We build robots to order for police search teams, mostly one or two per customer. They need a tracked robot with a manipulator arm that inspects suspect packages and carries them away while the operator stays behind cover.

1. Volume: about 60 a year. Cost to build: under 35,000 euros each, with at most 30,000 euros of tooling in all.
2. Load: hold 5 kg at full reach. Carry 10 kg close in.
3. Reach: pick up from the floor at least 0.85 m ahead of the foremost part of the base.
4. Grip: packages up to 180 mm wide.
5. Size: pass a doorway of 800 mm clear width. Parked, the base without its arm must fit a van bay 1.0 m long.
6. Ground: climb and descend stairs of 35 degrees with 180 mm risers. Drive at 0.75 m/s or more on the level.
7. Mass: 85 kg at most.
8. Power: 48 V, to suit our chargers, and 3 hours of work at a mean draw of 280 W. The battery is changed on site within 10 minutes, and can also be charged in place.
9. Sight: one view ahead near the ground, one of whatever is being gripped, and one from at least 0.8 m up that turns through 300 degrees. Control by radio, with optical fibre for places where radio is barred.
10. Safety: a stop button on the robot takes power off every drive, even if one switching part has failed. Without power, the arm must neither sink nor drop its load.
11. Weather: rain, mud and grit.
12. Customers' own tools: these mount on the arm by two M6 screws 22 mm apart, and need a 12 V, 1 A socket on the robot.

## Design

**What the load and the stairs ask**

1. **Load cases.** Five kilograms at 1,280 mm is 49 N × 1.28 m = 63 N m at the shoulder. With the arm's own weight I estimate 142 N m. Ten kilograms in a level hand ask 98 N × 0.42 m = 41 N m of the wrist, and about 51 with the hand itself. On stairs of 35 degrees, a 98 kg robot needs 98 × 9.81 × sin 35° = 551 N of pull.

2. **Four flippers on short tracks.** Stair noses of 180 mm risers at 35 degrees lie 314 mm apart. Plain tracks with 540 mm between axles would at times rest on one nose and pitch. Fixed tracks of 1,151 mm would bridge three, but would be 1.4 m long in a 1.0 m van bay. So each corner gets a folding flipper, 306 mm from axle to tip wheel. Unfolded, they give the same 1,151 mm.

3. **The front flippers are also outriggers.** With 5 kg stretched out, arm and load tip the robot about its front axle with roughly 190 N m, and the rest holds it with about 205. That is too close. Pressed to the floor, the flippers move the support from 270 to 573 mm ahead of the centre. The estimate becomes 125 against 440 N m. With the flippers up, the centre of mass is only about 15 mm behind the front axle. Slopes and stairs are therefore for a folded arm, and the control board is to refuse any move of arm, flippers or tracks that brings the robot near tipping, once its limits are worked out.

**Two drives through one axle**

4. **Tracks.** The flippers' shafts pass through the main wheels' hollow shafts, so a track motor can't sit on the axle. A 400 W gearmotor (20:1) drives each track by a 14:28 chain.
   - Each driven wheel has 43 N m on a 110 mm pitch radius: 783 N for both tracks.
   - At 75 rpm the speed is 0.86 m/s.
   - Two 190 mm motors end to end need 380 mm, and the hull is 324 mm wide inside. They therefore sit at opposite corners.

5. **Flippers.** One 180 W motor and a 35:1 worm box turn each pair: 0.57 N m × 980 × 38% = 212 N m, rated at 200. Lifting the nose with the loaded arm out takes about 185. A landing could overload the worm, so its wheel sits between two steel cones under 9.8 kN from disc springs. It slips at 2 × 9,800 × 0.11 × 0.029 / sin 12° = 300 N m. The encoder reads the shaft, so a slip loses no position.

**An arm that holds still**

6. **Shoulder.** A worm set like the flippers' has the torque. But 0.25 mm of backlash at its 44 mm pitch radius becomes 7 mm at the grip. I spend the money on one strain-wave reducer here, where the load's lever is longest: 1.58 N m × 161 × 70% = 178 N m. Motor and brake lie on the same axis in a 76 mm tube. The brake's 2 N m holds 322 N m at the arm.

7. **Other joints.** Elbow and turret use the flippers' worm size, so one tooth geometry serves four drives.

| Axis | Needed, N m | Rated, N m | What carries it |
|---|---|---|---|
| Shoulder | 142 | 175 | crossed roller ring, reducer rated 178 |
| Elbow | 82 | 100 | two 6810 bearings, fork of 8 mm plates |
| Wrist | 51 | 60 | two 6806 bearings, fork of 6 mm plates |
| Turret, standing 10° out of level | 142 × sin 10° = 25 | 60 | crossed roller ring in a milled pedestal |
| Roll, 10 kg held 100 mm off centre | 10 | 12 | two 6809 bearings |

8. **Gripper.** Two parallelograms keep the jaws parallel from 0 to 210 mm. Simple pivoting jaws would squeeze a wide carton out forwards. One worm drives both 125 mm cranks with 50 N m. The force is lowest with the jaws closed: 50 / (2 × 0.125 × cos 8°) = 202 N. Friction locks the worm, but shaking can work a greased worm loose, and the package would drop. So the motor has a spring brake of 0.05 N m. Without any friction, the cranks would ask 50 / 31 / 100 = 0.016 N m of it.

**A dry hull that opens for its battery**

9. **Hull.** A welded box would distort round its bearing seats, and a casting would need a pattern. I screw and dowel 8 mm aluminium sides and ends together, on a 3 mm floor. Sides and rear are pocketed to 2 mm where nothing bears. A 1.5 mm sheet housing, 450 mm wide, stands above the tracks and covers the electrical units.

10. **Battery.** 48 V × 20 Ah = 960 Wh, or 3.4 hours at 280 W. It lies low in the hull and lifts out through deck and lid. A hatch in the floor would mean turning the robot over.

11. **Stop circuit.** Two contactors in series feed the 48 V drives, and each has its own contact in the stop button. The two 12 V camera servos hang on one of the button's contacts, which could fail and leave them live. So a relay on the control board, opened by the other contact, lies in series with them. Every start tests for a welded contact. Radios and cameras have a separate converter and stay alive.

12. **Cables.** The arm's trunk has eight cores, because the servo drivers sit in the arm beside their motors. It rises through the turret, whose bore is 24 mm at its narrowest, and loops outside shoulder, elbow and wrist. Lid and front plate have IP68 glands, and membranes close the vents.

13. **Sight and tools.** A mast puts the zoom camera's axis at 921 mm. A second camera looks through a port in the front plate, and a third sits on top of the hand, behind the gripper. A rail on the forearm has the two M6 threads.

**Making 60 a year**

- Plates, 6061, or 7075 in the gripper: laser cut, then bored, pocketed and tapped. The hull's dowel holes are reamed through both plates in a dry build, and the plates stay a set.
- Most covers, 5052 sheet: laser cut and, where folded, bent to an inner radius equal to the thickness. The housing is welded and powder coated.
- Cases, pedestal, flipper arms, finger parts: milled from 6061 or 7075, with pocket corners rounded for the cutter.
- Most shafts, hubs and wheels: turned, the shafts from 7075 or steel. The flippers' half shafts are sawn from thick steel tube and ground.
- Worms: 16MnCr5, turned, case hardened, journals ground. They run in stock bronze wheels.
- Tracks and flipper belts: rubber pressed round endless polyester cords. They need moulds.
- Rollers and tip wheels: machined acetal.
- Antenna box, camera yoke, chin cover, shoulder guard: sintered PA12, without tools.
- Bought: motors, reducer, bearings, seals, chains, battery, drivers, cameras, radios, plugs.

**Assembly and service**

1. Dowel and screw floor, ends and sides.
2. Build the turret on the bench and bolt it to the front plate. Fit rollers and tensioners.
3. Fit wheel carriers and hollow shafts. Set each slip clutch on the bench, then fit flipper boxes, half shafts, track drives and chains.
4. Fit battery tray, deck, housing and lid.
5. Fit wheels, tracks and flippers.
6. Build the arm outward from the shoulder, threading its cables.
7. Lower the battery in, tension the tracks, zero the encoders and test the stop.

A jack screw outside the hull tensions each track, so the hull stays closed.

**Check against the brief**

| Need | Verdict |
|---|---|
| Cost and tooling | Not costed. Served by laser-cut plates, shared worm sets, a single strain-wave reducer, and moulds for rubber only. Parts, labour and moulds have to be priced before release |
| 5 kg at full reach | Met on drive ratings, with the front flippers down. Tipping to be tested |
| 10 kg close in | Wrist met: 51 of 60 N m. At 0.6 m from the elbow, upper arm level, elbow and shoulder need about 96 of 100 and 173 of 175 N m. That is too close for estimated weights, so the carrying distance has to be worked out from weighed parts. The jaws need a friction of 98 / (2 × 202) = 0.24, to be tested on wet packages. Tipping to be tested |
| Floor reach 0.85 m | Met: 0.98 m ahead of the lowered flippers, 0.94 m with a 180 mm package |
| Grip 180 mm | Met: 210 mm |
| Doorway 800 mm | Met: 723 mm over the hub caps' screws |
| Van bay 1.0 m | Met: 894 mm with flippers upright |
| Stairs | Pull is enough: 783 N against 551. Climbing and descending to be tested |
| 0.75 m/s | Met: 0.86 m/s |
| 85 kg | **Missed**: the pieces add up to about 98 kg |
| 3 hours, 48 V | Met with a new battery: 3.4 hours on its full charge. With an aged or cold one, to be tested. At 80% of its capacity, the usual end of life, it gives 2.7 hours: **missed**, so it needs a larger pack or replacing at 840 / 960 = 88% |
| Charging in place | Met: socket in the rear plate. Question to the buyer: which end voltage and plug do your chargers have? |
| Battery change | To be tested. The cover has ten screws |
| Views and links | Views met: 921 mm up, turning through 340 degrees. Radio link to be tested. Fibre link **missed**: a converter is fitted, but no reel for the fibre |
| Stop and holding | Stop met: two switching parts in series cut every drive, the camera servos too. The arm's joints and the grip have spring brakes. Shoulder and grip hold, by the sums above. At their motors, elbow and wrist ask up to 96 / 980 = 0.10 and 51 / 800 = 0.06 N m, turret and roll under 0.04 each: these brakes' torques have yet to be specified |
| Rain, mud, grit | To be tested |
| Customers' tools | Mounting met: two M6 threads 22 mm apart. The 12 V socket has a 1.1 A fuse, so a steady 1 A is to be tested. That is 91% of the fuse, where three quarters is usual: it and the 3 A branch before it have to be resized |

Weak spots still to be mended:

- A folding flipper's screws pass the track by 2.8 mm, where a stone can catch. A thicker guide disc must widen the gap; the doorway leaves room.
- With the turret fully to one side, the shoulder's cable loop clears the housing by an estimated 4 mm. It needs a guide that holds it off.

**Tipping limits, fibre and mass**

Besides what is left open above, three points hold up the release. The model below has neither the fibre's reel nor the lighter parts:

1. The limits of reach and tilt at which the control board refuses a move, for 5 and 10 kg, have to be worked out and tested.
2. The fibre needs a reel on the robot that pays it out, which adds mass. The fibre's length, the reel's place and a guide that keeps the fibre off tracks and flippers have to be worked out.
3. 98 − 85 = 13 kg must go, plus what the reel adds, which means lightening milled parts and motors throughout. A lighter hull balances less of the arm, so the limits in point 1 must be worked out for the lightened robot. Question to the buyer: is that worth its cost, or can your teams handle more than 98 kg?

design.py (build123d, millimetres) builds the pieces and their assembly, and ends with product, the parts list, where each made piece names the folder of its shop programs. Its other words: bodies: what moves as one, the first standing still; joins: how the copies of a body hold; joints: a tree, each at 0 in the pose drawn; loops: pins that close a linkage; couples: gears, screws, belts and cables; rolls: how it runs on the floor; cables: drawn only; order: each copy with the way it comes from, and how far; show: about six seconds of the product at work; along: threaded on before the wire is fixed; yearly: how many are made in a year; spec: the ratings, loads, sizes and flows of such a product; drives: what moves each axis; tools: tool points with their payload; tolerances: datums, sizes and fits that matter, by piece. Part 1 of 5:

FILE: design.py
"""Tracked bomb-disposal robot: two main tracks, four flippers, a five-axis arm with gripper, and a camera mast."""

import math
from contextlib import contextmanager
from functools import cache
from typing import NamedTuple

from build123d import *


# ---------------------------------------------------------------- sizes: hull and housing (the robot faces -y)
HULL_X, HULL_Y, WALL = 170, 336, 8  # half width, half length
FLOOR_Z, FLOOR = 65, 3
DECK_Z, DECK, POCKET = 297, 2.5, 6
AXLE_Y, AXLE_Z = 270, 128
INSIDE_X, INSIDE_Y, INSIDE_Z, DECK_TOP = HULL_X - WALL, HULL_Y - WALL, FLOOR_Z + FLOOR, DECK_Z + DECK
FLOOR_SCREWS, DECK_SCREWS = (-310, -225, -135, -40, 40, 135, 225, 310), (-300, -180, -60, 60, 180, 300)  # along the sides
CROSS_SCREWS, END_SCREWS = (-110, -30, 45, 60, 75, 120), (85, 150, 215, 280)  # across and up the end plates; three stand at a flipper box's foot
BULKHEAD_TOP, BULKHEAD_SCREWS, BULKHEAD_FLOOR = 190, (79, 180), (-60, 50)
DRAIN_AT = (-20, 300)
HULL_DOWEL, END_DOWELS, BULKHEAD_DOWELS = 4, (100, 265), (96, 160)  # they locate the plates and take the shear
BREATHER_Z = 268
SWITCH_AT, CHARGE_AT, SOCKET_AT = (-70, 250), (-20, 272), (-120, 272)  # in the rear plate: main switch, charging and accessory socket
CHARGE_THREAD, SOCKET_THREAD = 20, 16  # the two differ in shell, poles and coupling, so that neither takes the other's plug
PORT_Z, PORT_D, PORT_PCD, GLASS_D = 112, 56, 46, 34
SHEET, BRACKET_SHEET = 1.5, 2
HOUSING_X, HOUSING_TOP, SLOPE_Z, SLOPE_RUN = 225, 440, 375, 66
HOUSING_Y = HULL_Y - 8  # half length; the shoulder's cable loop passes between housing and tube cap as the turret swings
HOUSING_SCREWS = [(x, y) for x in (-212, 212) for y in (-290, -180, -60, 60, 180, 290)]  # from below
HOUSING_FLANGE, SILL_SCREWS = 24, [(x, HOUSING_Y - 9) for x in (-184, 184)]  # the housing stands on a flange all round
VENTS, VENT_Z, MEMBRANE = range(-80, 81, 20), (350, 392), (192, 74, 0.6)
HOOD_Y, HOOD_OUT, HOOD_Z = (-100, 250), 18, (305, 405, 425)
HATCH, LID_SIZE, LID = (195, 232), (218, 256), 3  # half sizes
GASKET, LID_SPACER = 3, 2  # the lid is screwed down on spacers, which squeezes the foam by a third
LID_Z = HOUSING_TOP + LID_SPACER
LID_TOP = LID_Z + LID
LID_SCREWS = [(x, y) for x in (-207, 207) for y in (-245, -115, 0, 115, 245)] + [(x, y) for x in (-120, 0, 120) for y in (-245, 245)] + [(207, 180)]  # the last beside the mast
COVER_SIZE = (168, 108)  # the battery's cover in the lid
COVER_SCREWS = [(x, y) for x in (-150, -50, 50, 150) for y in (-98, 98)] + [(x, 0) for x in (-158, 158)]  # all round, 100 apart at most
AERIAL_AT, AERIAL_BOX = (-162, 180), (100, 110, 160)
AERIAL_SCREWS = [(x, y) for x in (-24, 41) for y in (-46, 46)]
ROD_AT, WHIP_AT, WHIP_LEAN = (-30, 10), (12, 32), 22
AERIAL_LEAD = (AERIAL_BOX[0] / 2, -20, 78)  # where the yellow lead leaves the antenna box
RADIO_AT, RADIO_HOLE, FIBRE_AT, STOP_AT = [(-150, 180), (-184, 180)], (-125.5, 190), (-37, 135), (50, 190)
FIBRE_HOLE = (FIBRE_AT[0], 195)
MAST_AT, MAST_D, MAST_WALL, MAST_TOP, MAST_PCD, MAST_FOOT = (156, 190), 50, 2.5, 828, 66, 8
MAST_SCREWS, SERVO_SCREWS, SERVO_PCD, SERVO_BODY = (12, 28), (7, 19), 28, 35  # from the tube's foot, and from a servo's collar
HEAD, TILT_Z, TOWER_X = (45, 58, 108), 73, -6  # half width, half depth and height of the camera yoke
YOKE_LEAD = TOWER_X - 14 - sum(SERVO_SCREWS) / 2  # where the tilt servo's lead comes up
CAMERA_SCREWS = [(y, 32) for y in (-12, 12)]
BATTERY, BATTERY_PLUG, BATTERY_WELL = (250, 156, 140), (90, 50), (146, 86)  # the well: half sizes of the openings in deck and lid
STRAP_SCREWS = [(side * (BATTERY[0] / 2 + 7), 0) for side in (-1, 1)]
BATTERY_PAD, POST = (50, 28, 6), BATTERY[2] + 4  # the strap is screwed down on posts, which squeezes its pads by a third
# What stands on the deck: its centre, and half the spacing of its screws
ON_DECK = {"Track driver": ((-75, -135), (52, 32)), "Turret driver": ((40, -284), (29, 17)), "Flipper driver": ((-40, 284), (29, 17)),
           "Converter": ((100, 284), (40, 20)), "Contactor": ((98, 125), (18, 18)), "Second contactor": ((38, 125), (18, 18)), "Precharge resistor": ((65, 168), (20, 0)),
           "Precharge relay": ((107, 168), (9, 0)),
           "Fuse holder": ((137, 135), (0, 26)), "Converter fuse": ((25, 284), (0, 16)), "Power board": ((-70, 135), (70, 35)), "Control board": ((75, -135), (56, 33))}
DUAL_DRIVER, BOARD, STANDOFF, FUSE_Y = (70, 46, 20), 1.6, 12, -5
UNIT_SIZE = {"Track driver": (120, 80, 34), "Turret driver": DUAL_DRIVER, "Flipper driver": DUAL_DRIVER, "Converter": (92, 52, 28), "Contactor": (46, 46, 62), "Fuse holder": (24, 66, 26),
             "Converter fuse": (16, 44, 20), "Second contactor": (46, 46, 62), "Precharge resistor": (50, 22, 16), "Precharge relay": (28, 22, 26)}
# The middles of the boards' connectors
PORTS = {"Power board": {"supply": (60, 0), "tracks": (32, -27), "arm": (4, -27), "front": (-24, -27), "rear": (-52, -27), "return": (56, -27), "bus": (54, 32)},
         "Control board": {"supply": (43, 31), "stop": (27, 31), "coil": (13, 31), "second coil": (1, 31), "bus": (-11, 31), "commands": (-26, 31), "video": (-43, 31), "fibre": (-54, 12),
                           "arm": (-41, -31), "camera": (-24, -31), "mast": (-6, -31), "precharge": (10, -31), "accessory": (22, -31), "base": (42, -31)}}

# ---------------------------------------------------------------- sizes: running gear; z is the distance from the middle plane
TRACK_PITCH, WHEEL_TEETH = 30, 23  # the same for main tracks and flipper belts, so that both run at one speed
CORD_R, CORD_PLY, CORD_COVER = WHEEL_TEETH * TRACK_PITCH / math.tau, 1.2, 2  # the cords lie on the pitch line
TRACK_Z, TRACK_CLEATS = (182.5, 252.5), 30
WHEEL_R, CARCASS, CLEAT = 107, 8, 13
LUG_R, LUG_WIDTH = 6, 20
GUIDE_Z = (253, 259)  # the guide disc parts track and flipper belt so far that a tip wheel's screws pass the track by 2.8
BELT_Z, TIP_TEETH, BELT_LUGS, BELT_CLEATS = (GUIDE_Z[1], GUIDE_Z[1] + 40), 16, 40, 30
BELT_CORD, BELT_CARCASS, BELT_CLEAT, BELT_LUG_R = 4.8, 7, 8, 5
FLIPPER, FLIPPER_UP = 305.7, 360 / WHEEL_TEETH  # the length follows from the belt's 40 lugs
PULLEY_R, TIP_R = (round(n * TRACK_PITCH / math.tau - BELT_CORD, 1) for n in (WHEEL_TEETH, TIP_TEETH))
GUIDE_R, GUIDE_SEAT, PULLEY_FLANGE = 112, 95, 2.5  # guide disc and flange keep a flipper belt on its pulley
SPOKES, SPOKE, WINDOW_R = 6, (17, 7), (36, 92)  # a main wheel's spokes: their width at hub and rim, and the radii between which they stand
MUD_HOLES = {"wheel": (14, (218,)), "pulley": (11, (BELT_Z[0] + 14, BELT_Z[0] + 30))}  # diameter and rows; soil and grit leave through the rims
ARM_Z, ARM_R, ARM_FLOOR, ARM_COVER = (BELT_Z[1] + 6, BELT_Z[1] + 41), (62, 42), 4, 1.5
CAP_D, CAP_HIGH, CAP_PCD = 82, 16, 50
ARM_HUB, ARM_KEY = 40, 32  # across the flats of the steel hub in a flipper arm, and the length of its two keys
TIP_PCD, TIP_DISC, JACK_Z = 118, 1.5, 318
CARRIER_PCD, CARRIER_D, WHEEL_PCD, WHEEL_WEB, FLANGE_Z = 94, 80, 60, (249, GUIDE_Z[1]), (241, 249)
HOLLOW_Z, HOLLOW_D, HOLLOW_BORE, BUSH_D, WHEEL_BEARINGS = (127, ARM_Z[0] - 2), 40, 27, 32, (162, 209)
BUSH_Z, AXLE_SEAL = (HOLLOW_Z[1] - 33, HOLLOW_Z[1] - 8), 6  # a half shaft's bush lies behind a double-lip seal of this width
SPROCKET_KEY, SPROCKET_KEY_AT = (12, 6, 22), (16, 0, 149.6)  # DIN 6885-3
SHAFT_D, SHAFT_BORE, BOX_X = 25, 9, 60  # half shafts, and how far their worm box lies off the middle
ROLLER_R, ROLLER_Z, ROLLER_Y = 59, (198, 218), 80
ROLLERS = [(-ROLLER_Y, AXLE_Z - WHEEL_R + ROLLER_R), (ROLLER_Y, AXLE_Z - WHEEL_R + ROLLER_R), (0, AXLE_Z + WHEEL_R - ROLLER_R)]
# The upper roller is jacked up from outside, and takes up 3.8 mm: 1.5 for the cords' tolerance and 2 for a tension of 400 N
SLIDE_R, SLIDE, SLIDE_TRAVEL, SLIDE_SLOTS = 39, 6, 32, (-25, 25)
SLIDE_SCREWS, STUB_R = [(x, SLIDE_TRAVEL / 2) for x in SLIDE_SLOTS], 11.5
JACK_BLOCK, JACK_FACE, TRACK_JACK_Z = (-53, -41), 192, 184
JACK_SCREWS = [(x, sum(JACK_BLOCK) / 2) for x in (-13, 13)]
CHAIN_PITCH, CHAIN_LINKS, SPROCKET_TEETH, CHAIN_Z, CHAIN_CENTRES = 9.525, 50, (28, 14), 141, 136.5  # ISO 606 06B-1
MOUNT_Z, MOUNT_HALF = (122, 132, 150, INSIDE_X), 35  # faces of the drive mount's two cheeks
MOUNT_SCREWS, MOUNT_TRAVEL = [(18, 22), (-14, 24), (-20, -30)], (-2, 7)  # from the pinion; a key reaches them between wheel and rollers

# ---------------------------------------------------------------- sizes: turret and arm
TURRET_Y, SHELF_Z, SHELF, SHELF_NOSE = -430, 200, 8, (92, -496)
PEDESTAL_X, PEDESTAL_FRONT, PEDESTAL_Z, PEDESTAL_R = 84, -62, (208, 268), 35
PEDESTAL_BACK = -HULL_Y - TURRET_Y
PEDESTAL_SCREWS = [(-66, 220), (-62, 250), (-25, 219), (-25, 256), (17, 219), (17, 256)]
SHELF_SCREWS, SHELF_EDGE = [(-66, -48), (-66, 62), (28, -53), (20, 62)], (-150, -105, 105, 150)
CHIN_SCREWS, CHIN_Z = [(x, y) for x in (-78, 78) for y in (-52, 84)], 152
TURRET_WORM_Z, SLEW_Z, CLAMP_PCD, TRUNK_Z = 230, 250, 103, 174
CLAMP_RING, NIP = 7, 0.15  # the slewing bearing stands so far above its seat, and the ring squeezes it
MESH_WAY = 6  # the turret's wheel comes up so far off its axis, then slants into mesh with the worm, which is there before it
NIPPLE_AT, NIPPLE_SEAT = (54, 40), 1.5  # the grease nipple over the turret's worm
JOINT_SEAL, NECK_SEAL, ROTOR_SEAL = (65, 80, 4), (30, 40, 7), (17, 23, 3)  # shaft, seat, width
COLUMN_D, COLUMN_TOP, COLUMN_BORE, COLUMN_PCD, OUTLET_Z = 66, 340, 30, 44, 300
COLUMN_PLUG = (18, 52, 48)  # its diameter, how far it stands out, and its tail
SHOULDER_Z, DRUM_D, DRUM_END, HEAD_RING, HEAD_FOOT = 413, 114, 72, (6, 28), 15
TUBE_D, TUBE_PCD = 76, 68
REDUCER_D, REDUCER_PCD, OUTPUT_PCD, OUTPUT_BOSS, SPLINE_Z = 110, 100, 40, 52, (50, 64)  # size 32 strain-wave component set
OUTPUT_Z, OUTPUT_PILOT, GENERATOR_Z = (9, 22), 26, (44, 62)  # the output bearing, on whose hub the flexspline stands
TUBE_BORE, STATOR_D, STATOR_Z, STATOR, BRAKE_D, BRAKE_Z = 60, 69, -50, 35, 56, (-75, -58)  # the frameless motor and its brake
CODE_R = 51  # the track of the shoulder's code ring
GUARD, GUARD_Z, GUARD_SCREW_Z, GUARD_ANGLES = 1.5, (4.6, 23), 14, range(-15, 196, 30)  # the band over the gap between shoulder head and arm
TUBE_SEAM = -38
CAP_PILOT, PILOT_PLAY = 5, 0.01  # how deep the cap enters the motor tube, and the radial play of the pilots that line up the rotor
DRUM_PLUG_Z = 39  # the screw under the drum closes the reducer's grease port
ARM_X, FORK, UPPER_PLATE = 39, 35, 8  # the arm's middle plane, and half the gap of its forks
UPPER_ARM, UPPER_HALF, UPPER_BOX = 360, 50, (66, 272)
TUBE_END = ARM_X + FORK  # from the turret's axis
COVER, BAR, HUB_FLANGE = 1.5, 12, 8
LEADS_Z, GLAND_R, SENSOR_LEAD_Z = -59, 36.5, -26  # where the leads of the shoulder's motor and output encoder pass into the upper arm
UPPER_BARS = [(x, y * (UPPER_HALF - COVER - BAR / 2)) for x in (78, 260) for y in (-1, 1)]
UPPER_PLUGS, UPPER_LEADS, UPPER_DRIVER = [(132, 6), (250, -8)], (195, 0), (180, 12)  # leads: the way that each plug points
WRIST_AT, BEAM_Y, BEAM_END, FORE_PLATE = (492, 87), (46, 128), -52, 3  # in the beam's frame, from the elbow
ELBOW_BOX_TURN, WRIST_BOX_TURN = 10, 160
FORE_BARS = [(x, BEAM_Y[1] - COVER - BAR / 2) for x in (-36, 110, 270, 445)] + [(x, BEAM_Y[0] + COVER + BAR / 2) for x in (145, 270, 392)]
FORE_PLUGS, FORE_LEADS, FORE_DRIVER = [(205, 105), (350, 70)], (190, -10), (272, 86)
BELLY_END, BELLY_LEAD = 433, (100, -19)  # the belly runs from case to case; where the lead of the elbow's encoder enters it
RAIL_AT, RAIL_SCREWS = (30, 106), [(x, y) for x in (-22, 0, 22) for y in (-9, 9)]
ROLL_BOX, ROLL_WALL, ROLL_FACE, ROLL_Y = (74, 172), (150, 160), 182, (-35, 70)  # along the hand, from the wrist
HAND_PLATE, HAND_SCREWS = 6, [(112, -22), (112, 0), (112, 22), (86, -22), (86, 22)]
ROLL_TEETH, ROLL_D, ROLL_PCD = (56, 36), 45, 37  # module 1
ROLL_CENTRES = sum(ROLL_TEETH) / 2
FRONT_SCREWS, REAR_SCREWS = [(x, y) for x in (-29, 29) for y in (-29, 64)], [(x, y) for x in (-30, 30) for y in (-30, 65)]
SADDLE_Z, SADDLE_SCREWS, HAND_CAMERA, HAND_PLUG = (112, 152), [(x, z) for x in (-31, 31) for z in (119, 145)], (44, 97, 99, 182), (46, 104)
SADDLE_CHEEK = 25
CAMERA_LEAD = (19, ROLL_Y[1], HAND_PLUG[1])  # where the hand camera's lead comes out
HAND_DRIVER, HAND_DRIVER_SCREWS, ROLL_ENCODER_Z = (36, 52, 12), (0, 22), ROLL_WALL[0] - 5  # inside the roll housing
PALM, NOSE, PALM_HALF, GRIP_PLATE = (183, 195), (256, 268), 15.3, 4
PALM_SCREWS = [(189, -28), (189, 28), (262, -11), (262, 11)]
CRANK, CRANK_AT, LINK_STEP, FINGER, FINGER_R, TONGUE, DRIVE_PIN = 125, (232, 32.4), (-29, 29), 30, 10, 14, 14
JAW_BACK, JAW_LENGTH, JAW_HALF, PAD = -35.6, 125, 26, 3  # from the crank's outer pin
JAW_SCREWS, GRIP_POINT = (-8, 8), 420
CARTON, CARTON_AT, CARTON_UP = (300, 114, 330), (496, 0, 13), 9

UPPER_UP, BEAM_UP, HAND_DOWN, ROLL, CRANK_OUT, PAN = 30.5, 10.5, 28, -10, 37, 15


class Gearhead(NamedTuple):
    """Mounting sizes of a planetary gearmotor."""
    body: float
    flange: float
    pilot: float
    hole_pitch: float
    screw: float
    shaft: float
    shaft_length: float
    key: float


class WormSet(NamedTuple):
    """A single-start worm with its wheel, and the box round them."""
    module: float
    teeth: int
    worm_d: float
    face: float
    centres: float
    thread: float = 0  # half length
    gearhead: Gearhead = None
    worm_bearing: str = ""
    far_bearing: str = ""  # smaller, so that it passes freely down the bore
    bearing: str = ""
    radius: float = 0
    top: float = 0
    room: float = 0
    pilot: float = 0
    flange: float = 0
    wheel_screws: tuple = ()  # thread, circle, length
    end_screws: tuple = ()
    bore: float = 0
    hub: tuple = ()  # boss, circle of the outer screws, flange, thickness of the fork's plate
    lid_screws: tuple = ()
    wheel_dowels: int = 0

    @property
    def lead_angle(self):
        return math.degrees(math.asin(self.module / self.worm_d))

    @property
    def lead(self):
        return round(math.pi * self.module / math.cos(math.radians(self.lead_angle)), 3)

    @property
    def tip_r(self):
        return round(self.teeth * self.lead / math.tau + self.module, 2)


HEAD_60, HEAD_42 = Gearhead(60, 60, 50, 49.5, 5, 14, 24, 5), Gearhead(42, 42, 35, 35.4, 3, 10, 20, 3)
HEAD_32, HEAD_ROLL, HEAD_28 = Gearhead(32, 34, 28, 28, 3, 8, 17.5, 2), Gearhead(32, 34, 28, 28, 3, 8, 21, 3), Gearhead(28, 0, 16, 15.6, 3, 8, 29, 3)
MOTOR_LENGTH = {"Track": 190, "Flipper": 172, "Turret": 128, "Elbow": 140, "Wrist": 120, "Roll": 74, "Gripper": 82}  # with gearhead and brake
# Flank pressure to DIN 3996 at the rated torque, in MPa: flippers 495, wrist 480, grip 410, elbow 350, turret 270; the wheels' bronze bears 660
LARGE = WormSet(2.5, 35, 26.5, 18, 57.2, 20, HEAD_42, "7003", "7002", "6810", 56, 83, 97, 54, 82, (5, 68, 25), (6, 38), SHAFT_D, (50, 58, 68, UPPER_PLATE), ((30, 77), (48, 28), (33.6, -40)), 3)
SMALL = WormSet(1.5, 40, 18, 14, 39.15, 13, HEAD_32, "7001", "7000", "6806", 41, 60, 67, 33, 52, (4, 44, 20), (4, 21), 10, (34, 47, 58, HAND_PLATE), ((20, 54), (34.5, 19), (24, -28.5)), 2)
GRIP = WormSet(1.5, 31, 18, TONGUE, CRANK_AT[1], 13, HEAD_28)
CASE_HALF, BOX_HALF, BOX_BEARING, FLANGE_BACK, FAR_WALL = 21, 27, 17, -16, 6
FAR_SHOULDER, END_CAP = 3, 4  # the ledge behind a worm's far bearing, and the width of the flush cap that closes the hole in it
ENCODER_Z, ENCODER_GAP, ENCODER_TAB = -13, 0.5, 10  # a head looks at its ring's axis, and the screw in its tab clocks it
BULKHEAD_Y, BULKHEAD = AXLE_Y - LARGE.top, 8
BOX_FEET = [(x, z) for x in (-17, 17) for z in (-16, 16)]
# A flipper box stands on the bulkhead and, 135 from it, on a foot at the end plate: its torque loads both plates in their own planes
FOOT_X, FOOT_Y, FOOT_SCREWS = INSIDE_Z - AXLE_Z, (-LARGE.radius, -38), [(-48, z) for z in (-12, 12)]
# Slip clutch: two disc springs press a flipper's worm wheel between two cones with 9.8 kN. Greased, at a friction of 0.11, it slips at 300 N m,
# which puts 605 MPa on the flanks and 6.8 kN of thrust on the worm. The encoder reads the shaft, so that a slip loses no position
CONE_D, CONE_ANGLE, CONE_GAP, CLUTCH_D, CLUTCH_Z, SLEEVE_END = 60, 12, 1, 40, (-32, 47), 28.5
CLUTCH_KEY, CLUTCH_KEY_AT = (6, 6, 25), (16.5, 0, 14.5)
DISC_SPRING, SPRING_FITTED = (80, 41, 3), 3.75  # DIN 2093 B 80, 5.3 high when free

# ---------------------------------------------------------------- standard parts
PITCH = {3: 0.5, 4: 0.7, 5: 0.8, 6: 1, 8: 1.25, 10: 1.5, 12: 1.75}
CLEAR = {3: 3.4, 4: 4.5, 5: 5.5, 6: 6.6, 8: 9, 10: 11}  # ISO 273
CAP_HEAD = {3: (5.5, 2.5), 4: (7, 3), 5: (8.5, 4), 6: (10, 5), 8: (13, 6), 10: (16, 8)}  # ISO 4762: diameter, key
BUTTON_HEAD = {3: (5.7, 1.65, 2), 4: (7.6, 2.2, 2.5), 5: (9.5, 2.75, 3), 6: (10.5, 3.3, 4)}  # ISO 7380: diameter, height, key
BEARINGS = {"6001": (12, 28, 8), "6903": (17, 30, 7), "6008": (40, 68, 15), "6806": (30, 42, 7), "6809": (45, 58, 7), "6810": (50, 65, 7),
            "6803": (17, 26, 5), "7000": (10, 26, 8), "7001": (12, 28, 8), "7002": (15, 32, 9), "7003": (17, 35, 10), "RB6013": (60, 90, 13)}
TIGHT, ACETAL_TIGHT = 0.006, 0.04  # interference on the radius of a bearing's seat
SLIDING = 0.006  # play on the radius of a journal that goes into its bearing by hand, g6
PIN_TIGHT = 0.03  # a dowel's hole is reamed so much under; in the piece that comes off it is then opened to size
SHIM = 0.5  # picked at assembly, to take the end play out of a worm's bearings and to nip the shoulder's
EDGE_BREAK = 0.3  # on the cut edges of plates and covers, which are drawn square
CABLE_BUSH = 14  # the hole for a cable's grommet
TRUNK_LEADS, RADIO_LEADS = [(6, -3.5), (5, 3.5)], [(4, -2.6), (4, 2.6)]  # diameter and place of the leads that share a gland
GLAND_FLATS, GLAND_HIGH = {12: 15, 16: 18, 20: 24}, 17
LID_GLANDS = {"Mast gland": (12, MAST_AT), "Fibre gland": (12, FIBRE_HOLE), "Radio gland": (16, RADIO_HOLE)}
X, Y, Z = Vector(1, 0, 0), Vector(0, 1, 0), Vector(0, 0, 1)
CUT = Mode.SUBTRACT


# ---------------------------------------------------------------- places and patterns
def polar(r, angle, centre=(0, 0)):
    return centre[0] + r * math.cos(math.radians(angle)), centre[1] + r * math.sin(math.radians(angle))


def circle_of(pcd, count, start=0, centre=(0, 0)):
    return [polar(pcd / 2, start + 360 * k / count, centre) for k in range(count)]


def corners_of(half_x, half_y, centre=(0, 0)):
    return sorted({(centre[0] + i * half_x, centre[1] + j * half_y) for i in (-1, 1) for j in (-1, 1)})


def moved_by(points, centre):
    return [(x + centre[0], y + centre[1]) for x, y in points]


def turned_by(points, angle, centre=(0, 0)):
    return [(*polar(math.hypot(x, y), angle + math.degrees(math.atan2(y, x)), centre), *more) for x, y, *more in points]


def frame(origin, z_dir, x_dir=None):
    return Plane(origin=origin, x_dir=x_dir, z_dir=z_dir).location


def facing(way, points):
    """Places on a face that looks along way."""
    return [frame(point, way) for point in points]


def above(z, points=((0, 0),)):
    return facing(Z, [(x, y, z) for x, y in points])


def below(z, points=((0, 0),)):
    return facing(-Z, [(x, y, z) for x, y in points])


def lid_screws(box):
    return [(side * x, y) for x, y in box.lid_screws for side in (-1, 1)]


def motor_screws(head, centre=(0, 0)):
    return corners_of(head.hole_pitch / 2, head.hole_pitch / 2, centre)


def tangent(a, b):
    """Direction of the outward normal of the line that touches circle a, then circle b, going anticlockwise."""
    return math.degrees(math.atan2(b[1] - a[1], b[0] - a[0]) - math.acos((a[2] - b[2]) / math.dist(a[:2], b[:2])))


def along_loop(r0, r1, centres, count):
    """Evenly spaced places on a belt round two wheels, each with x pointing outward; the first lies at -x."""
    normal = math.degrees(math.acos((r0 - r1) / centres))
    first, run, last = r0 * math.radians(180 - normal), centres * math.sin(math.radians(normal)), r1 * math.radians(normal)
    half, places = first + run + last, []
    for k in range(count):
        s = 2 * half * k / count
        side, s = (1, s) if s <= half else (-1, 2 * half - s)
        if s < first:
            angle = 180 - math.degrees(s / r0)
            x, y = polar(r0, angle)
        elif s < first + run:
            angle = normal
            x, y = polar(s - first, normal - 90, polar(r0, normal))
        else:
            angle = math.degrees((half - s) / r1)
            x, y = polar(r1, angle, (centres, 0))
        places.append(Location((x, side * y), side * angle))
    return places


def cover_screws():
    """Screws of a flipper's cover, just inside its outline."""
    hub, tip = ARM_R[0] - 5, ARM_R[1] - 5
    normal = -tangent((0, 0, hub), (FLIPPER, 0, tip))
    a, b = Vector(polar(hub, normal)), Vector(polar(tip, normal, (FLIPPER, 0)))
    half = [tuple(a + (b - a) * k / 4)[:2] for k in range(5)] + [polar(hub, 148), polar(tip, 38, (FLIPPER, 0))]
    return [(x, side * y) for x, y in half for side in (-1, 1)]


# ---------------------------------------------------------------- sketches
def outline(corners, z=0, plane=Plane.XY):
    """A polygon; a third number rounds that corner."""
    ends = []
    for before, (x, y, *r), after in zip(corners[-1:] + corners[:-1], corners, corners[1:] + corners[:1]):
        p = Vector(x, y)
        u, v = (Vector(before[:2]) - p).normalized(), (Vector(after[:2]) - p).normalized()
        half, r = math.radians(u.get_angle(v)) / 2, sum(r)
        ends.append((p + u * r / math.tan(half), p + (u + v).normalized() * (r / math.sin(half) - r), p + v * r / math.tan(half)))
    return closed(ends, plane.offset(z))


def band(circles, z=0, plane=Plane.XY):
    """The outline of a string drawn anticlockwise round circles (x, y, r)."""
    normals, ends = [tangent(a, b) for a, b in zip(circles, circles[1:] + circles[:1])], []
    for (x, y, r), start, end in zip(circles, normals[-1:] + normals[:-1], normals):
        ends.append([Vector(polar(r, start + (end - start) % 360 * k / 2, (x, y))) for k in range(3)])
    return closed(ends, plane.offset(z))


def closed(arcs, plane):
    edges = [Edge.make_three_point_arc(*arc) for arc in arcs if (arc[0] - arc[2]).length > 1e-6]
    edges += [Edge.make_line(a[2], b[0]) for a, b in zip(arcs, arcs[1:] + arcs[:1]) if (a[2] - b[0]).length > 1e-6]
    face = Face(Wire(edges))
    return plane.location * (face if face.normal_at().Z > 0 else -face)


def oblong(x0, x1, y0, y1, z=0, r=0, plane=Plane.XY):
    return outline([(x0, y0, r), (x1, y0, r), (x1, y1, r), (x0, y1, r)], z, plane)


def discs(d, points=((0, 0),), z=0, plane=Plane.XY):
    with BuildSketch(plane.offset(z)) as sketch:
        with Locations(*points):
            Circle(d / 2)
    return sketch.sketch


def slot(a, b, width, z=0, plane=Plane.XY):
    return band([(*a, width / 2), (*b, width / 2)], z, plane)


def hexagon(flats, z=0, r=0):
    return outline([(*polar(flats / math.sqrt(3), 60 * k), r) for k in range(6)], z)


def box_outline(box):
    return [(0, 0, box.radius), (box.radius, 1, 0), (box.radius - 2, box.top - 2, 2), (2 - box.radius, box.top - 2, 2), (-box.radius, 1, 0)]


def chamfered(corners):
    """A half section (r, z); a third number chamfers that corner."""
    points = []
    for before, (r, z, *c), after in zip(corners[-1:] + corners[:-1], corners, corners[1:] + corners[:1]):
        p = Vector(r, z)
        points += [tuple(p + (Vector(q[:2]) - p).normalized() * c[0])[:2] for q in (before, after)] if c else [(r, z)]
    return points


# ---------------------------------------------------------------- features
def turned(*corners, mode=Mode.ADD):
    revolve(outline(chamfered(list(corners)), plane=Plane.XZ), Axis.Z, mode=mode)


def sink(places, section):
    """Cuts a round hole of that section (r, depth) at each place."""
    tool = Solid.revolve(outline([(0, 0), *((r, -depth) for r, depth in section), (0, -section[-1][1])], plane=Plane.XZ), 360, Axis.Z)
    with Locations(*places):
        add(tool, mode=CUT)


def drill(places, d, depth, flat=False):
    sink(places, [(d / 2, 0), (d / 2, depth)])


def ream(places, d, depth):
    sink(places, [(d / 2, 0), (d / 2, depth)])


def tap(places, d, depth, through=False, pitch=None):
    """A thread, plain at its major diameter; a blind one is drilled three pitches deeper."""
    pitch = pitch or PITCH[d]
    core = round(d - pitch + 0.01, 1)
    sink(places, [(d / 2, 0), (d / 2, depth)] + ([] if through else [(core / 2, depth), (core / 2, depth + 3 * pitch)]))


def bore(places, d, depth, lead=0.5, flat=False):
    """A bored seat with its lead-in; a flat one is drilled to its floor first."""
    sink(places, [(d / 2 + lead, 0)] * bool(lead) + [(d / 2, lead), (d / 2, depth)])


def centre_hole(places):
    """60 degrees, for the lathe's tailstock and the grinder."""
    sink(places, [(1.5, 0), (0.05, 2.5)])


def keyway(width, reach, z0, z1, count=1):
    """DIN 6885 keyways in a bore, the first toward +x."""
    with PolarLocations(0, count):
        add(Solid.extrude(oblong(0, reach, -width / 2, width / 2, z0), Z * (z1 - z0)), mode=CUT)


def keyseat(width, floor, z0, z1, count=1, start=0):
    """DIN 6885 keyseats in a shaft, the first at the angle start from +x."""
    with PolarLocations(0, count, start):
        add(Solid.extrude(slot((0, z0 + width / 2), (0, z1 - width / 2), width, floor, Plane.YZ), X * 10), mode=CUT)


def tooth_gap(module, teeth, helix, backlash):
    """The gap between two involute teeth of 20 degrees, on +x."""
    slant = math.cos(math.radians(helix))
    pitch_r, pressure = module * teeth / 2 / slant, math.atan(math.tan(math.radians(20)) / slant)
    base, root, out = pitch_r * math.cos(pressure), pitch_r - 1.25 * module, pitch_r + 1.2 * module

    def flank(r, side):
        roll = math.acos(min(base / r, 1))
        half_gap = math.pi / 2 / teeth + backlash / 2 / pitch_r + math.tan(roll) - roll - math.tan(pressure) + pressure
        return Vector(polar(r, side * math.degrees(half_gap)))

    low = max(base, root)
    edges = [Edge.make_spline([flank(low + (out - low) * k / 5, side) for k in range(6)]) for side in (-1, 1)]
    edges += [Edge.make_line(flank(root, side), flank(low, side)) for side in (-1, 1) if low > root]
    edges += [Edge.make_line(flank(r, -1), flank(r, 1)) for r in (root, out)]
    return Face(Wire(edges))


def hob(module, teeth, z0, z1, backlash=0.1):
    """Spur teeth, with a tooth on +y."""
    gap = Solid.extrude(Pos(0, 0, z0 - 0.5) * tooth_gap(module, teeth, 0, backlash), Z * (z1 - z0 + 1))
    with PolarLocations(0, teeth, 90 + 180 / teeth):
        add(gap, mode=CUT)


def throated_rim(worm, bore_d):
    """A worm wheel whose teeth wrap round the worm and touch it along a line, with a tooth on +y."""
    face, outside = worm.face / 2, worm.tip_r + worm.module / 4
    centres, slant = worm.centres + 2 * worm.module, worm.lead_angle * worm.worm_d / (worm.worm_d - 2 * worm.module)
    turned((bore_d / 2, -face, 0.5), (outside, -face), (outside, face), (bore_d / 2, face, 0.5))
    Torus(centres, centres - worm.tip_r, mode=CUT)
    axis = Axis((centres, 0, 0), Y)
    gap = Solid.revolve(tooth_gap(worm.module, worm.teeth, worm.lead_angle, 0.1 * worm.module).rotate(axis, -60), 120, axis)
    with PolarLocations(0, worm.teeth, 90 + 180 / worm.teeth):
        add(gap.rotate(Axis.X, -slant), mode=CUT)


def encoder_seat(place, wall):
    """The hole of an encoder head, and toward x the thread for its tab."""
    drill([place], 8, wall)
    tap([place * Pos(ENCODER_TAB, 0)], 3, min(wall, 10), through=wall <= 10)


def worm_groove(worm):
    """Half widths of a worm's groove at its root and pitch line."""
    half = worm.lead / 4 + 0.03 * worm.module
    return half - 1.25 * worm.module * math.tan(math.radians(20)), half


def worm_thread(worm):
    """A right-hand ZA thread whose groove lies on +x at z = 0."""
    root, out, floor = worm.worm_d / 2 - 1.25 * worm.module, worm.worm_d / 2 + 1.1 * worm.module, worm_groove(worm)[0]
    mouth = floor + (out - root) * math.tan(math.radians(20))
    section = outline([(root, -floor), (out, -mouth), (out, mouth), (root, floor)], plane=Plane.XZ)
    one_turn = Solid.sweep(section, Wire([Edge.make_helix(worm.lead, worm.lead, worm.worm_d / 2)]), is_frenet=True)
    turns = math.ceil(worm.thread / worm.lead + 0.3)
    for k in range(-turns, turns):
        add(Pos(0, 0, k * worm.lead) * one_turn, mode=CUT)


def folded(line, t, z0, z1):
    """Sheet of thickness t, bent at radius t: line is its outside, with every bend's corner; the metal lies to its left."""
    ways = [(Vector(b) - Vector(a)).normalized() for a, b in zip(line, line[1:])]
    right, left = [], []
    for point, u, v in zip(line, ways[:1] + ways, ways + ways[-1:]):
        turn, across = u.cross(v).Z, Z.cross(u + v) * (t / (1 + u.dot(v)))
        radii = (0, 0) if abs(turn) < 1e-9 else (2 * t, t) if turn > 0 else (t, 2 * t)
        right.append((*point, radii[0]))
        left.append((point[0] + across.X, point[1] + across.Y, radii[1]))
    extrude(outline(right + left[::-1], z0), z1 - z0)


# ---------------------------------------------------------------- hull
def floor_screws():
    return [(side * (HULL_X - WALL / 2), y) for side in (-1, 1) for y in FLOOR_SCREWS] + [(end * x, end * (HULL_Y - WALL / 2)) for end in (-1, 1) for x in CROSS_SCREWS]


def bulkhead_floor_screws(end):
    return [(-end * x, end * (BULKHEAD_Y - BULKHEAD / 2)) for x in BULKHEAD_FLOOR]


def foot_screws(end):
    """Where a flipper worm box is screwed to the floor."""
    return [(end * (BOX_X + z), end * (AXLE_Y - y)) for y, z in FOOT_SCREWS]


def deck_screws():
    return [(side * (HULL_X - WALL / 2), y) for side in (-1, 1) for y in DECK_SCREWS]


def side_screws(heights=END_SCREWS):
    return [(end * (HULL_Y - WALL / 2), z) for end in (-1, 1) for z in heights]


def bulkhead_screws(end, heights=BULKHEAD_SCREWS):
    return [(end * (BULKHEAD_Y - BULKHEAD / 2), z) for z in heights]


def sill_screws():
    return [(x, end * y) for x, y in SILL_SCREWS for end in (-1, 1)]


def battery_well():
    x, y = BATTERY_WELL
    return oblong(-x, x, -y, y, r=12)


def make_hull_floor():
    with BuildPart() as part:
        extrude(oblong(-HULL_X, HULL_X, -HULL_Y, HULL_Y, r=2), FLOOR)
        drill(above(FLOOR, floor_screws() + bulkhead_floor_screws(-1) + bulkhead_floor_screws(1)), CLEAR[4], FLOOR)
        drill(above(FLOOR, STRAP_SCREWS), CLEAR[5], FLOOR)
        drill(above(FLOOR, foot_screws(-1) + foot_screws(1)), CLEAR[6], FLOOR)
        tap(above(FLOOR, [DRAIN_AT]), 12, FLOOR, through=True, pitch=1)
    return part.part


def make_hull_side():
    axles = [(end * AXLE_Y, AXLE_Z) for end in (-1, 1)]
    with BuildPart() as part:
        extrude(oblong(-HULL_Y, HULL_Y, INSIDE_Z, DECK_Z), WALL)
        extrude([oblong(end * 194, end * 318, 188, 281, r=12) for end in (-1, 1)] + [oblong(33, 172, 100, 281, r=12)], POCKET, mode=CUT)  # pockets on the inside
        extrude(outline([(x, z, 12) for x, z in ((-33, 100), (-90, 100), (-90, 168), (-172, 168), (-172, 281), (-33, 281))]), POCKET, mode=CUT)  # solid behind the drive
        extrude(oblong(-23, 23, 208, 252, r=12), POCKET, mode=CUT)
        extrude([slot(*((x + u, z) for u in MOUNT_TRAVEL), CLEAR[8]) for x, z in moved_by(MOUNT_SCREWS, (CHAIN_CENTRES - AXLE_Y, AXLE_Z))], WALL, mode=CUT)  # the drive mount covers these
        bore(above(WALL, axles), CARRIER_D, WALL)
        drill(above(WALL, ROLLERS[:2]), CLEAR[10], WALL)
        drill(above(WALL, side_screws() + bulkhead_screws(-1) + bulkhead_screws(1)), CLEAR[4], WALL)
        ream(above(WALL, side_screws(END_DOWELS) + bulkhead_screws(-1, BULKHEAD_DOWELS) + bulkhead_screws(1, BULKHEAD_DOWELS)), HULL_DOWEL, WALL)
        tap(above(WALL, moved_by(SLIDE_SCREWS, ROLLERS[2])), 6, WALL, through=True)
        tap(above(WALL, moved_by(JACK_SCREWS, ROLLERS[2])), 5, WALL, through=True)
        tap(above(WALL, [point for axle in axles for point in circle_of(CARRIER_PCD, 6, 0, axle)]), 5, WALL, through=True)
        tap(above(WALL, [(0, BREATHER_Z)]), 16, WALL, through=True, pitch=1)
        tap(facing(-Y, [(x, INSIDE_Z, WALL / 2) for x in FLOOR_SCREWS]), 4, 11)
        tap(facing(Y, [(x, DECK_Z, WALL / 2) for x in DECK_SCREWS]), 4, 10)
    return part.part


def end_plate():
    """What the front and the rear plate share; z points into the hull."""
    extrude(oblong(-INSIDE_X, INSIDE_X, INSIDE_Z, DECK_Z), WALL)


def end_plate_threads():
    for side in (-1, 1):
        tap(facing(X * side, [(side * INSIDE_X, z, WALL / 2) for z in END_SCREWS]), 4, 10)
        ream(facing(X * side, [(side * INSIDE_X, z, WALL / 2) for z in END_DOWELS]), HULL_DOWEL - PIN_TIGHT, 11)
    tap(facing(-Y, [(x, INSIDE_Z, WALL / 2) for x in CROSS_SCREWS]), 4, 11)


def make_hull_front():
    with BuildPart() as part:
        end_plate()
        extrude(oblong(-LARGE.centres - 23, -LARGE.centres + 23, TURRET_WORM_Z - 22, TURRET_WORM_Z + 22, r=2), WALL, mode=CUT)  # for the turret's motor
        extrude(slot((0, TURRET_WORM_Z - ENCODER_Z - ENCODER_TAB), (0, TURRET_WORM_Z - ENCODER_Z), 13), WALL, mode=CUT)
        extrude([oblong(side * 36, side * 146, 86, 150, WALL / 2, 12) for side in (-1, 1)], WALL / 2, mode=CUT)  # pockets on the inside
        drill(above(WALL, [(-x, z) for x, z in PEDESTAL_SCREWS]), CLEAR[8], WALL)
        drill(above(WALL, [(x, SHELF_Z + SHELF / 2) for x in SHELF_EDGE]), CLEAR[4], WALL)
        drill(above(WALL, circle_of(PORT_PCD, 4, 45, (0, PORT_Z))), CLEAR[3], WALL)
        tap(above(WALL, [(0, PORT_Z)]), 24, WALL, through=True, pitch=1)
        tap(above(WALL, [(0, TRUNK_Z)]), 20, WALL, through=True, pitch=1.5)
        end_plate_threads()
    return part.part


def make_hull_rear():
    with BuildPart() as part:
        end_plate()
        for side in (-1, 1):
            extrude(oblong(side * 12, side * 145, 86, 215, WALL - POCKET, 12), POCKET, mode=CUT)
        extrude(oblong(0, 145, 225, 281, WALL - POCKET, 12), POCKET, mode=CUT)
        tap(above(WALL, [CHARGE_AT]), CHARGE_THREAD, WALL, through=True, pitch=1)
        tap(above(WALL, [SOCKET_AT]), SOCKET_THREAD, WALL, through=True, pitch=1)
        tap(above(WALL, [SWITCH_AT]), 22, WALL, through=True, pitch=1)
        end_plate_threads()
    return part.part


def box_feet():
    """Where a flipper worm box is screwed to its bulkhead."""
    return [(z - BOX_X, AXLE_Z + x) for x, z in BOX_FEET]


def make_bulkhead():
    with BuildPart() as part:
        extrude(oblong(-INSIDE_X, INSIDE_X, INSIDE_Z, BULKHEAD_TOP), BULKHEAD)
        extrude([oblong(-142, -90, 86, 172, r=8), oblong(-30, 112, 86, 172, r=8), oblong(128, 151, 88, 168, r=4)], BULKHEAD, mode=CUT)
        drill(above(BULKHEAD, box_feet()), CLEAR[6], BULKHEAD)
        tap(facing(-Y, [(x, INSIDE_Z, BULKHEAD / 2) for x in BULKHEAD_FLOOR]), 4, 11)
        for side in (-1, 1):
            tap(facing(X * side, [(side * INSIDE_X, z, BULKHEAD / 2) for z in BULKHEAD_SCREWS]), 4, 10)
            ream(facing(X * side, [(side * INSIDE_X, z, BULKHEAD / 2) for z in BULKHEAD_DOWELS]), HULL_DOWEL - PIN_TIGHT, 11)
    return part.part


def make_deck():
    with BuildPart() as part:
        extrude(oblong(-HOUSING_X, HOUSING_X, -HULL_Y, HULL_Y, r=1), DECK)
        extrude(battery_well(), DECK, mode=CUT)  # the battery lifts out here
        extrude([oblong(-140, 140, end * 186, end * 252, r=12) for end in (-1, 1)], DECK, mode=CUT)
        extrude([oblong(-140, -10, -312, -264, r=12), oblong(90, 140, -312, -264, r=12), oblong(-140, -90, 264, 312, r=12)], DECK, mode=CUT)
        drill(above(DECK, deck_screws() + HOUSING_SCREWS + sill_screws()), CLEAR[4], DECK)
        for name, (centre, half) in ON_DECK.items():
            drill(above(DECK, corners_of(*half, centre)), 4.2 if "board" in name else CLEAR[3], DECK)
            if "board" in name:  # air reaches the boards from below
                extrude(Pos(*centre) * oblong(10 - half[0], half[0] - 10, 6 - half[1], half[1] - 6, r=8), DECK, mode=CUT)
    return part.part


def battery_channel(half, high):
    end = STRAP_SCREWS[1][0] + 10
    folded([(-half, high), (-half, 0), (half, 0), (half, high)], SHEET, -end, end)
    drill(facing(Y, [(y, SHEET, x) for x, y in STRAP_SCREWS]), CLEAR[5], SHEET)


def make_battery_tray():
    with BuildPart() as part:
        battery_channel(BATTERY[1] / 2 + 1 + SHEET, 24)
        extrude(oblong(-56, 56, -102, 102, -SHEET, 12, Plane.XZ), SHEET, mode=CUT)
    return part.part


def make_battery_strap():
    with BuildPart() as part:
        battery_channel(22, 12)
    return part.part


def make_battery_post():
    with BuildPart() as part:
        extrude(discs(12), POST)
        tap(above(POST) + below(0), 5, 14)
    return part.part


def make_port_bezel():
    with BuildPart() as part:
        turned((GLASS_D / 2, 0, 0.3), (PORT_D / 2, 0, 0.3), (PORT_D / 2, 12, 1.5), (14, 12, 4), (14, 4.2), (GLASS_D / 2, 4.2))
        tap(below(0, circle_of(PORT_PCD, 4, 45)), 3, 6)
    return part.part


# ---------------------------------------------------------------- housing
def housing_line(inset=0):
    """The housing's profile (y, z) from the rear foot over the top to the front foot."""
    slope = math.atan2(HOUSING_TOP - SLOPE_Z, SLOPE_RUN)
    half = [(HOUSING_Y - inset, DECK_TOP), (HOUSING_Y - inset, SLOPE_Z - inset * math.tan(math.pi / 4 - slope / 2)), (HOUSING_Y - SLOPE_RUN - inset * math.tan(slope / 2), HOUSING_TOP - inset)]
    return half + [(-y, z) for y, z in half[::-1]]


def make_housing_shell():
    with BuildPart() as part:
        folded(housing_line(), SHEET, -HOUSING_X, HOUSING_X)
        extrude(oblong(-HATCH[1], HATCH[1], -HATCH[0], HATCH[0], -HOUSING_TOP, 12, Plane.XZ), SHEET, mode=CUT)
        drill(facing(Y, [(y, HOUSING_TOP, x) for x, y in LID_SCREWS]), 5.4, SHEET)
    return part.part


def make_housing_side():
    with BuildPart() as part:
        folded([(-HOUSING_FLANGE, DECK_TOP), (0, DECK_TOP), (0, HOUSING_TOP)], SHEET, -HOUSING_Y, HOUSING_Y)
        extrude(outline([(y, z, SHEET * (z > DECK_TOP)) for y, z in housing_line(SHEET)], -1, Plane.ZY), 30, mode=Mode.INTERSECT)
        extrude([slot(*((y, z) for z in VENT_Z), 8, plane=Plane.ZY) for y in VENTS], SHEET, mode=CUT)  # vents under the hood, closed to water by a membrane
        drill(facing(-Y, [(x - HOUSING_X, DECK_TOP, y) for x, y in HOUSING_SCREWS if x > 0]), 5.4, SHEET)
    return part.part


def make_housing_sill():
    half = HOUSING_X - HOUSING_FLANGE
    with BuildPart() as part:
        extrude(oblong(-half, half, HULL_Y - HOUSING_FLANGE, HOUSING_Y - SHEET), SHEET)
        drill(above(SHEET, SILL_SCREWS), 5.4, SHEET)
    return part.part


def hood_line():
    return [(HOOD_OUT, HOOD_Z[0]), (HOOD_OUT, HOOD_Z[1]), (1.15, HOOD_Z[2])]

def make_vent_hood():
    half = (HOOD_Y[1] - HOOD_Y[0]) / 2 - SHEET
    with BuildPart() as part:
        folded(hood_line(), SHEET, -half, half)
    return part.part


def make_hood_end():
    foot, knee, top = hood_line()
    with BuildPart() as part:
        extrude(outline([(0, foot[1]), foot, (*knee, 2 * SHEET), top, (0, top[1])]), SHEET)
    return part.part


def make_lid_gasket():
    with BuildPart() as part:
        extrude(oblong(-LID_SIZE[0] + 1, LID_SIZE[0] - 1, -LID_SIZE[1] + 1, LID_SIZE[1] - 1, r=6), GASKET)
        extrude(oblong(-HATCH[0] - 2, HATCH[0] + 2, -HATCH[1] - 2, HATCH[1] + 2, r=12), GASKET, mode=CUT)
        drill(above(GASKET, LID_SCREWS), 8.2, GASKET)
    return part.part


def make_battery_cover():
    x, y = COVER_SIZE
    with BuildPart() as part:
        extrude(oblong(-x, x, -y, y, r=12), BRACKET_SHEET)
        drill(above(BRACKET_SHEET, COVER_SCREWS), CLEAR[4], BRACKET_SHEET)
    return part.part


def make_cover_gasket():
    x, y = COVER_SIZE
    with BuildPart() as part:
        extrude(oblong(-x, x, -y, y, r=12), GASKET)
        extrude(battery_well(), GASKET, mode=CUT)
        drill(above(GASKET, COVER_SCREWS), 8.2, GASKET)
    return part.part


def radio_screws():
    return [point for centre in RADIO_AT for point in corners_of(0, 30, centre)]


def make_lid():
    with BuildPart() as part:
        extrude(oblong(-LID_SIZE[0], LID_SIZE[0], -LID_SIZE[1], LID_SIZE[1], r=6), LID)
        extrude(discs(22.3, [STOP_AT]), LID, mode=CUT)  # IEC 60947 panel hole
        extrude(battery_well(), LID, mode=CUT)
        drill(above(LID, COVER_SCREWS), 5.4, LID)
        for thread, centre in LID_GLANDS.values():
            extrude(discs(thread + 0.3, [centre]), LID, mode=CUT)
        drill(above(LID, LID_SCREWS + moved_by(AERIAL_SCREWS, AERIAL_AT)), CLEAR[4], LID)
        drill(above(LID, circle_of(MAST_PCD, 4, 45, MAST_AT)), CLEAR[5], LID)
        drill(above(LID, radio_screws() + corners_of(20, 0, FIBRE_AT)), CLEAR[3], LID)
    return part.part


def make_antenna_box():
    x, y, high = AERIAL_BOX[0] / 2, AERIAL_BOX[1] / 2, AERIAL_BOX[2]
    with BuildPart() as part:
        extrude(outline([(-y, 0), (y, 0), (y, high), (26 - y, high), (-y, high - 26)], -x, Plane.YZ), 2 * x)
        chamfer([edge for edge in part.edges() if edge.center().Z > 0], 1)
        extrude(oblong(-x - 2, x + 2, -y - 2, y + 2, r=2), 4)
        extrude(outline([(3 - y, 0), (y - 3, 0), (y - 3, high - 4), (28 - y, high - 4), (3 - y, high - 29)], 3 - x, Plane.YZ), 2 * x - 6, mode=CUT)
        extrude([oblong(u - 6, u + 6, v * 0.87, v * 1.15) for u, v in AERIAL_SCREWS], 14)
        drill(below(0, AERIAL_SCREWS), 5, 10)
        drill(above(high, [ROD_AT, WHIP_AT]), 10.4, 4)
        drill(facing(X, [AERIAL_LEAD]), 10, 3)
    return part.part


# ---------------------------------------------------------------- camera mast
def make_mast_foot():
    r = MAST_D / 2 - MAST_WALL - 0.1
    with BuildPart() as part:
        turned((15, 0, 0.5), (40, 0, 0.5), (40, MAST_FOOT, 1), (r, MAST_FOOT), (r, MAST_FOOT + 38, 1), (15, MAST_FOOT + 38, 0.5))
        tap(above(MAST_FOOT, circle_of(MAST_PCD, 4, 45)), 5, MAST_FOOT, through=True)
        for side in (-1, 1):
            tap(facing(Y * side, [(0, side * r, MAST_FOOT + z) for z in MAST_SCREWS]), 4, r - 14.8, through=True)
    return part.part


def mast_screws():
    heights = [*MAST_SCREWS, *(MAST_TOP - LID_TOP - MAST_FOOT - z for z in SERVO_SCREWS)]
    return [place for side in (-1, 1) for place in facing(Y * side, [(0, side * MAST_D / 2, z) for z in heights])]


def make_mast():
    with BuildPart() as part:
        extrude(discs(MAST_D) - discs(MAST_D - 2 * MAST_WALL), MAST_TOP - LID_TOP - MAST_FOOT)
        drill(mast_screws(), CLEAR[4], MAST_WALL + 0.5)
    return part.part


def yoke_screws():
    return facing(Z, [(TOWER_X - 14 - z, 0, HEAD[2] - 8) for z in SERVO_SCREWS])


def make_camera_yoke():
    x, y, high = HEAD
    with BuildPart() as part:
        extrude(oblong(-x, x, -y, y, r=3), 10)
        extrude(oblong(-x, TOWER_X, -y, y, r=3), high)
        extrude(oblong(-x, x, y - 3, y, r=1) & oblong(-x, x, -y, y, r=3), TILT_Z - 22)
        extrude(oblong(3 - y, y - 3, 10, TILT_Z - 32, 3 - x, 3, Plane.YZ), x, mode=CUT)  # hollows
        extrude([oblong(side * 32, side * (y - 3), TILT_Z - 29, high - 3, 3 - x, 3, Plane.YZ) for side in (-1, 1)], x, mode=CUT)
        extrude([oblong(6 - x, x - 4, side * 24, side * (y - 4), r=3) for side in (-1, 1)], 7, mode=CUT)
        drill(facing(X, [(TOWER_X, 0, TILT_Z)]), 45.2, x + TOWER_X)
        drill(facing(X, [(TOWER_X, 0, TILT_Z)]), 56.6, 14)
        drill(above(10, circle_of(SERVO_PCD, 4, -90)[:3]), CLEAR[4], 10)
        drill(above(10), 10, 10)
        drill(below(TILT_Z - 32, [(YOKE_LEAD, 0)]), 7, 11)
        drill([Pos(0, 0, 8) * place for place in yoke_screws()], 8, 8)
        drill(yoke_screws(), CLEAR[4], 6)
    return part.part


def make_camera_bracket():
    with BuildPart() as part:
        folded([(50, 30), (0, 30), (0, -22)], BRACKET_SHEET, -22, 22)
        drill(facing(Y, [(x, 30, z) for z, x in CAMERA_SCREWS]), CLEAR[4], BRACKET_SHEET)
        drill(facing(-X, [(0, y, z) for y, z in circle_of(SERVO_PCD, 4, 45)]), CLEAR[4], BRACKET_SHEET)
        drill(facing(-X, [(0, 0, 0)]), 10, BRACKET_SHEET)
    return part.part


# ---------------------------------------------------------------- wheels and tracks
def make_bearing_carrier():
    (inner, outer), r, (_, seat, width) = WHEEL_BEARINGS, CARRIER_D / 2, BEARINGS["6008"]
    seat -= 2 * TIGHT
    waist = [(38, inner + width + 4), (35, inner + width + 4), (35, outer - 4), (38, outer - 4)]
    with BuildPart() as part:
        turned((seat / 2, inner, 0.5), (r - 0.02, inner, 0.5), (r - 0.02, HULL_X), (53, HULL_X, 0.5), (53, HULL_X + 6, 0.5), (38, HULL_X + 6), *waist, (38, outer + 25, 1),
               (seat / 2, outer + 25, 1), (seat / 2, outer), (31, outer), (31, inner + width), (seat / 2, inner + width))
        drill(above(HULL_X + 6, circle_of(CARRIER_PCD, 6)), CLEAR[5], 6)
    return part.part


def make_hollow_shaft():
    (start, end), r, (width, _, length), (floor, _, middle) = HOLLOW_Z, HOLLOW_D / 2, SPROCKET_KEY, SPROCKET_KEY_AT
    half = (length + width) / 2 + 0.1
    with BuildPart() as part:
        turned((HOLLOW_BORE / 2, start, 1), (r, start, 1), (r, start + 11), (r - 1.2, start + 11), (r - 1.2, start + 14), (r - 0.02, start + 14), (r - 0.02, WHEEL_BEARINGS[0]), (r + TIGHT, WHEEL_BEARINGS[0]), (r + TIGHT, FLANGE_Z[0]),
               (36, FLANGE_Z[0], 0.5), (36, FLANGE_Z[1], 0.5), (r - 0.02, FLANGE_Z[1]), (r - 0.02, BELT_Z[0] + 6, 0.3), (r - 0.7, BELT_Z[0] + 6), (r - 0.7, end, 0.5),
               (BUSH_D / 2, end, 0.5), (BUSH_D / 2, BUSH_Z[0]), (BUSH_D / 2 - 1, BUSH_Z[0]), (BUSH_D / 2 - 1, end - 80), (HOLLOW_BORE / 2, end - 85))
        keyseat(width, floor, middle - half, middle + half)
        tap(above(FLANGE_Z[1], circle_of(WHEEL_PCD, 6, 30)), 6, FLANGE_Z[1] - FLANGE_Z[0], through=True)
    return part.part


def sprocket_r(teeth):
    return CHAIN_PITCH / 2 / math.sin(math.pi / teeth)


def sprocket_teeth(teeth):
    r = sprocket_r(teeth)
    with PolarLocations(0, teeth):
        add(Solid.extrude(band([(r, 0, 3.3), (r + 3.6, -4.9, 0), (r + 3.6, 4.9, 0)], CHAIN_Z - 2.65), Z * 5.3), mode=CUT)


def make_large_sprocket():
    tip, (a, b) = round(sprocket_r(SPROCKET_TEETH[0]) + 2.6, 1), (CHAIN_Z - 2.65, CHAIN_Z + 2.65)
    with BuildPart() as part:
        turned((HOLLOW_D / 2, a, 0.5), (tip, a, 0.5), (tip, b, 0.5), (27, b), (27, 159, 0.5), (24, 159), (24, WHEEL_BEARINGS[0]), (HOLLOW_D / 2, WHEEL_BEARINGS[0], 0.5))
        sprocket_teeth(SPROCKET_TEETH[0])
        keyway(SPROCKET_KEY[0], SPROCKET_KEY_AT[0] + SPROCKET_KEY[1] + 0.2, a, WHEEL_BEARINGS[0])
    return part.part


def make_small_sprocket():
    tip, (a, b), start = round(sprocket_r(SPROCKET_TEETH[1]) + 2.4, 1), (CHAIN_Z - 2.65, CHAIN_Z + 2.65), MOUNT_Z[0] + 4
    with BuildPart() as part:
        turned((7, start, 0.5), (13, start, 0.5), (13, a), (tip, a, 0.5), (tip, b, 0.5), (13, b), (13, 149, 0.5), (10, 149), (10, MOUNT_Z[2]), (8.5 + TIGHT, MOUNT_Z[2]), (8.5 + TIGHT, MOUNT_Z[2] + 7, 0.5),
               (0, MOUNT_Z[2] + 7), (0, 146.2), (7, 146.2))
        sprocket_teeth(SPROCKET_TEETH[1])
        keyway(HEAD_60.key, 9.3, start, 143.2)
    return part.part


def make_idler_spacer():
    with BuildPart() as part:
        turned((20.05, CHAIN_Z - 2.65, 0.5), (24, CHAIN_Z - 2.65, 0.5), (24, WHEEL_BEARINGS[0], 0.3), (20.05, WHEEL_BEARINGS[0], 0.5))
    return part.part


def make_bearing_spacer():  # between a wheel's inner rings, so that the lock nut doesn't load the balls
    a, b = WHEEL_BEARINGS[0] + BEARINGS["6008"][2], WHEEL_BEARINGS[1]
    with BuildPart() as part:
        turned((20.05, a, 0.5), (23, a, 0.3), (23, b, 0.3), (20.05, b, 0.5))
    return part.part


def make_drive_mount():
    (a, b, c, d), foot = MOUNT_Z, INSIDE_Z - AXLE_Z
    with BuildPart() as part:
        extrude(outline([(foot, a), (32, a), (32, b), (foot + 14, b, 8.5), (foot + 14, c, 8.5), (32, c), (32, d), (foot, d)], -MOUNT_HALF, Plane.YZ), 2 * MOUNT_HALF)
        bore(below(a), HEAD_60.pilot, b - a)
        bore(below(c), BEARINGS["6903"][1] - 2 * TIGHT, BEARINGS["6903"][2])
        drill(below(c + 7), 24, d - c - 7, flat=True)
        tap(below(a, motor_screws(HEAD_60)), HEAD_60.screw, b - a, through=True)
        tap(above(d, MOUNT_SCREWS), 8, d - c, through=True)
    return part.part


def mud_holes(kind, r, wall):
    """Rows of holes through a rim, between its notches."""
    d, rows = MUD_HOLES[kind]
    drill([frame((x, y, z), (x, y, 0)) for z in rows for x, y in circle_of(2 * r, WHEEL_TEETH)], d, wall + 0.5)


def spoke_windows(z):
    (hub, rim), (root, tip) = WINDOW_R, SPOKE
    with BuildSketch() as windows:
        Circle(rim)
        Circle(hub, mode=CUT)
        with PolarLocations(0, SPOKES):
            add(outline([(hub - 2, -root / 2), (rim + 1, -tip / 2), (rim + 1, tip / 2), (hub - 2, root / 2)]), mode=CUT)
        fillet(windows.vertices(), 8.5)
    return Pos(0, 0, z) * windows.sketch
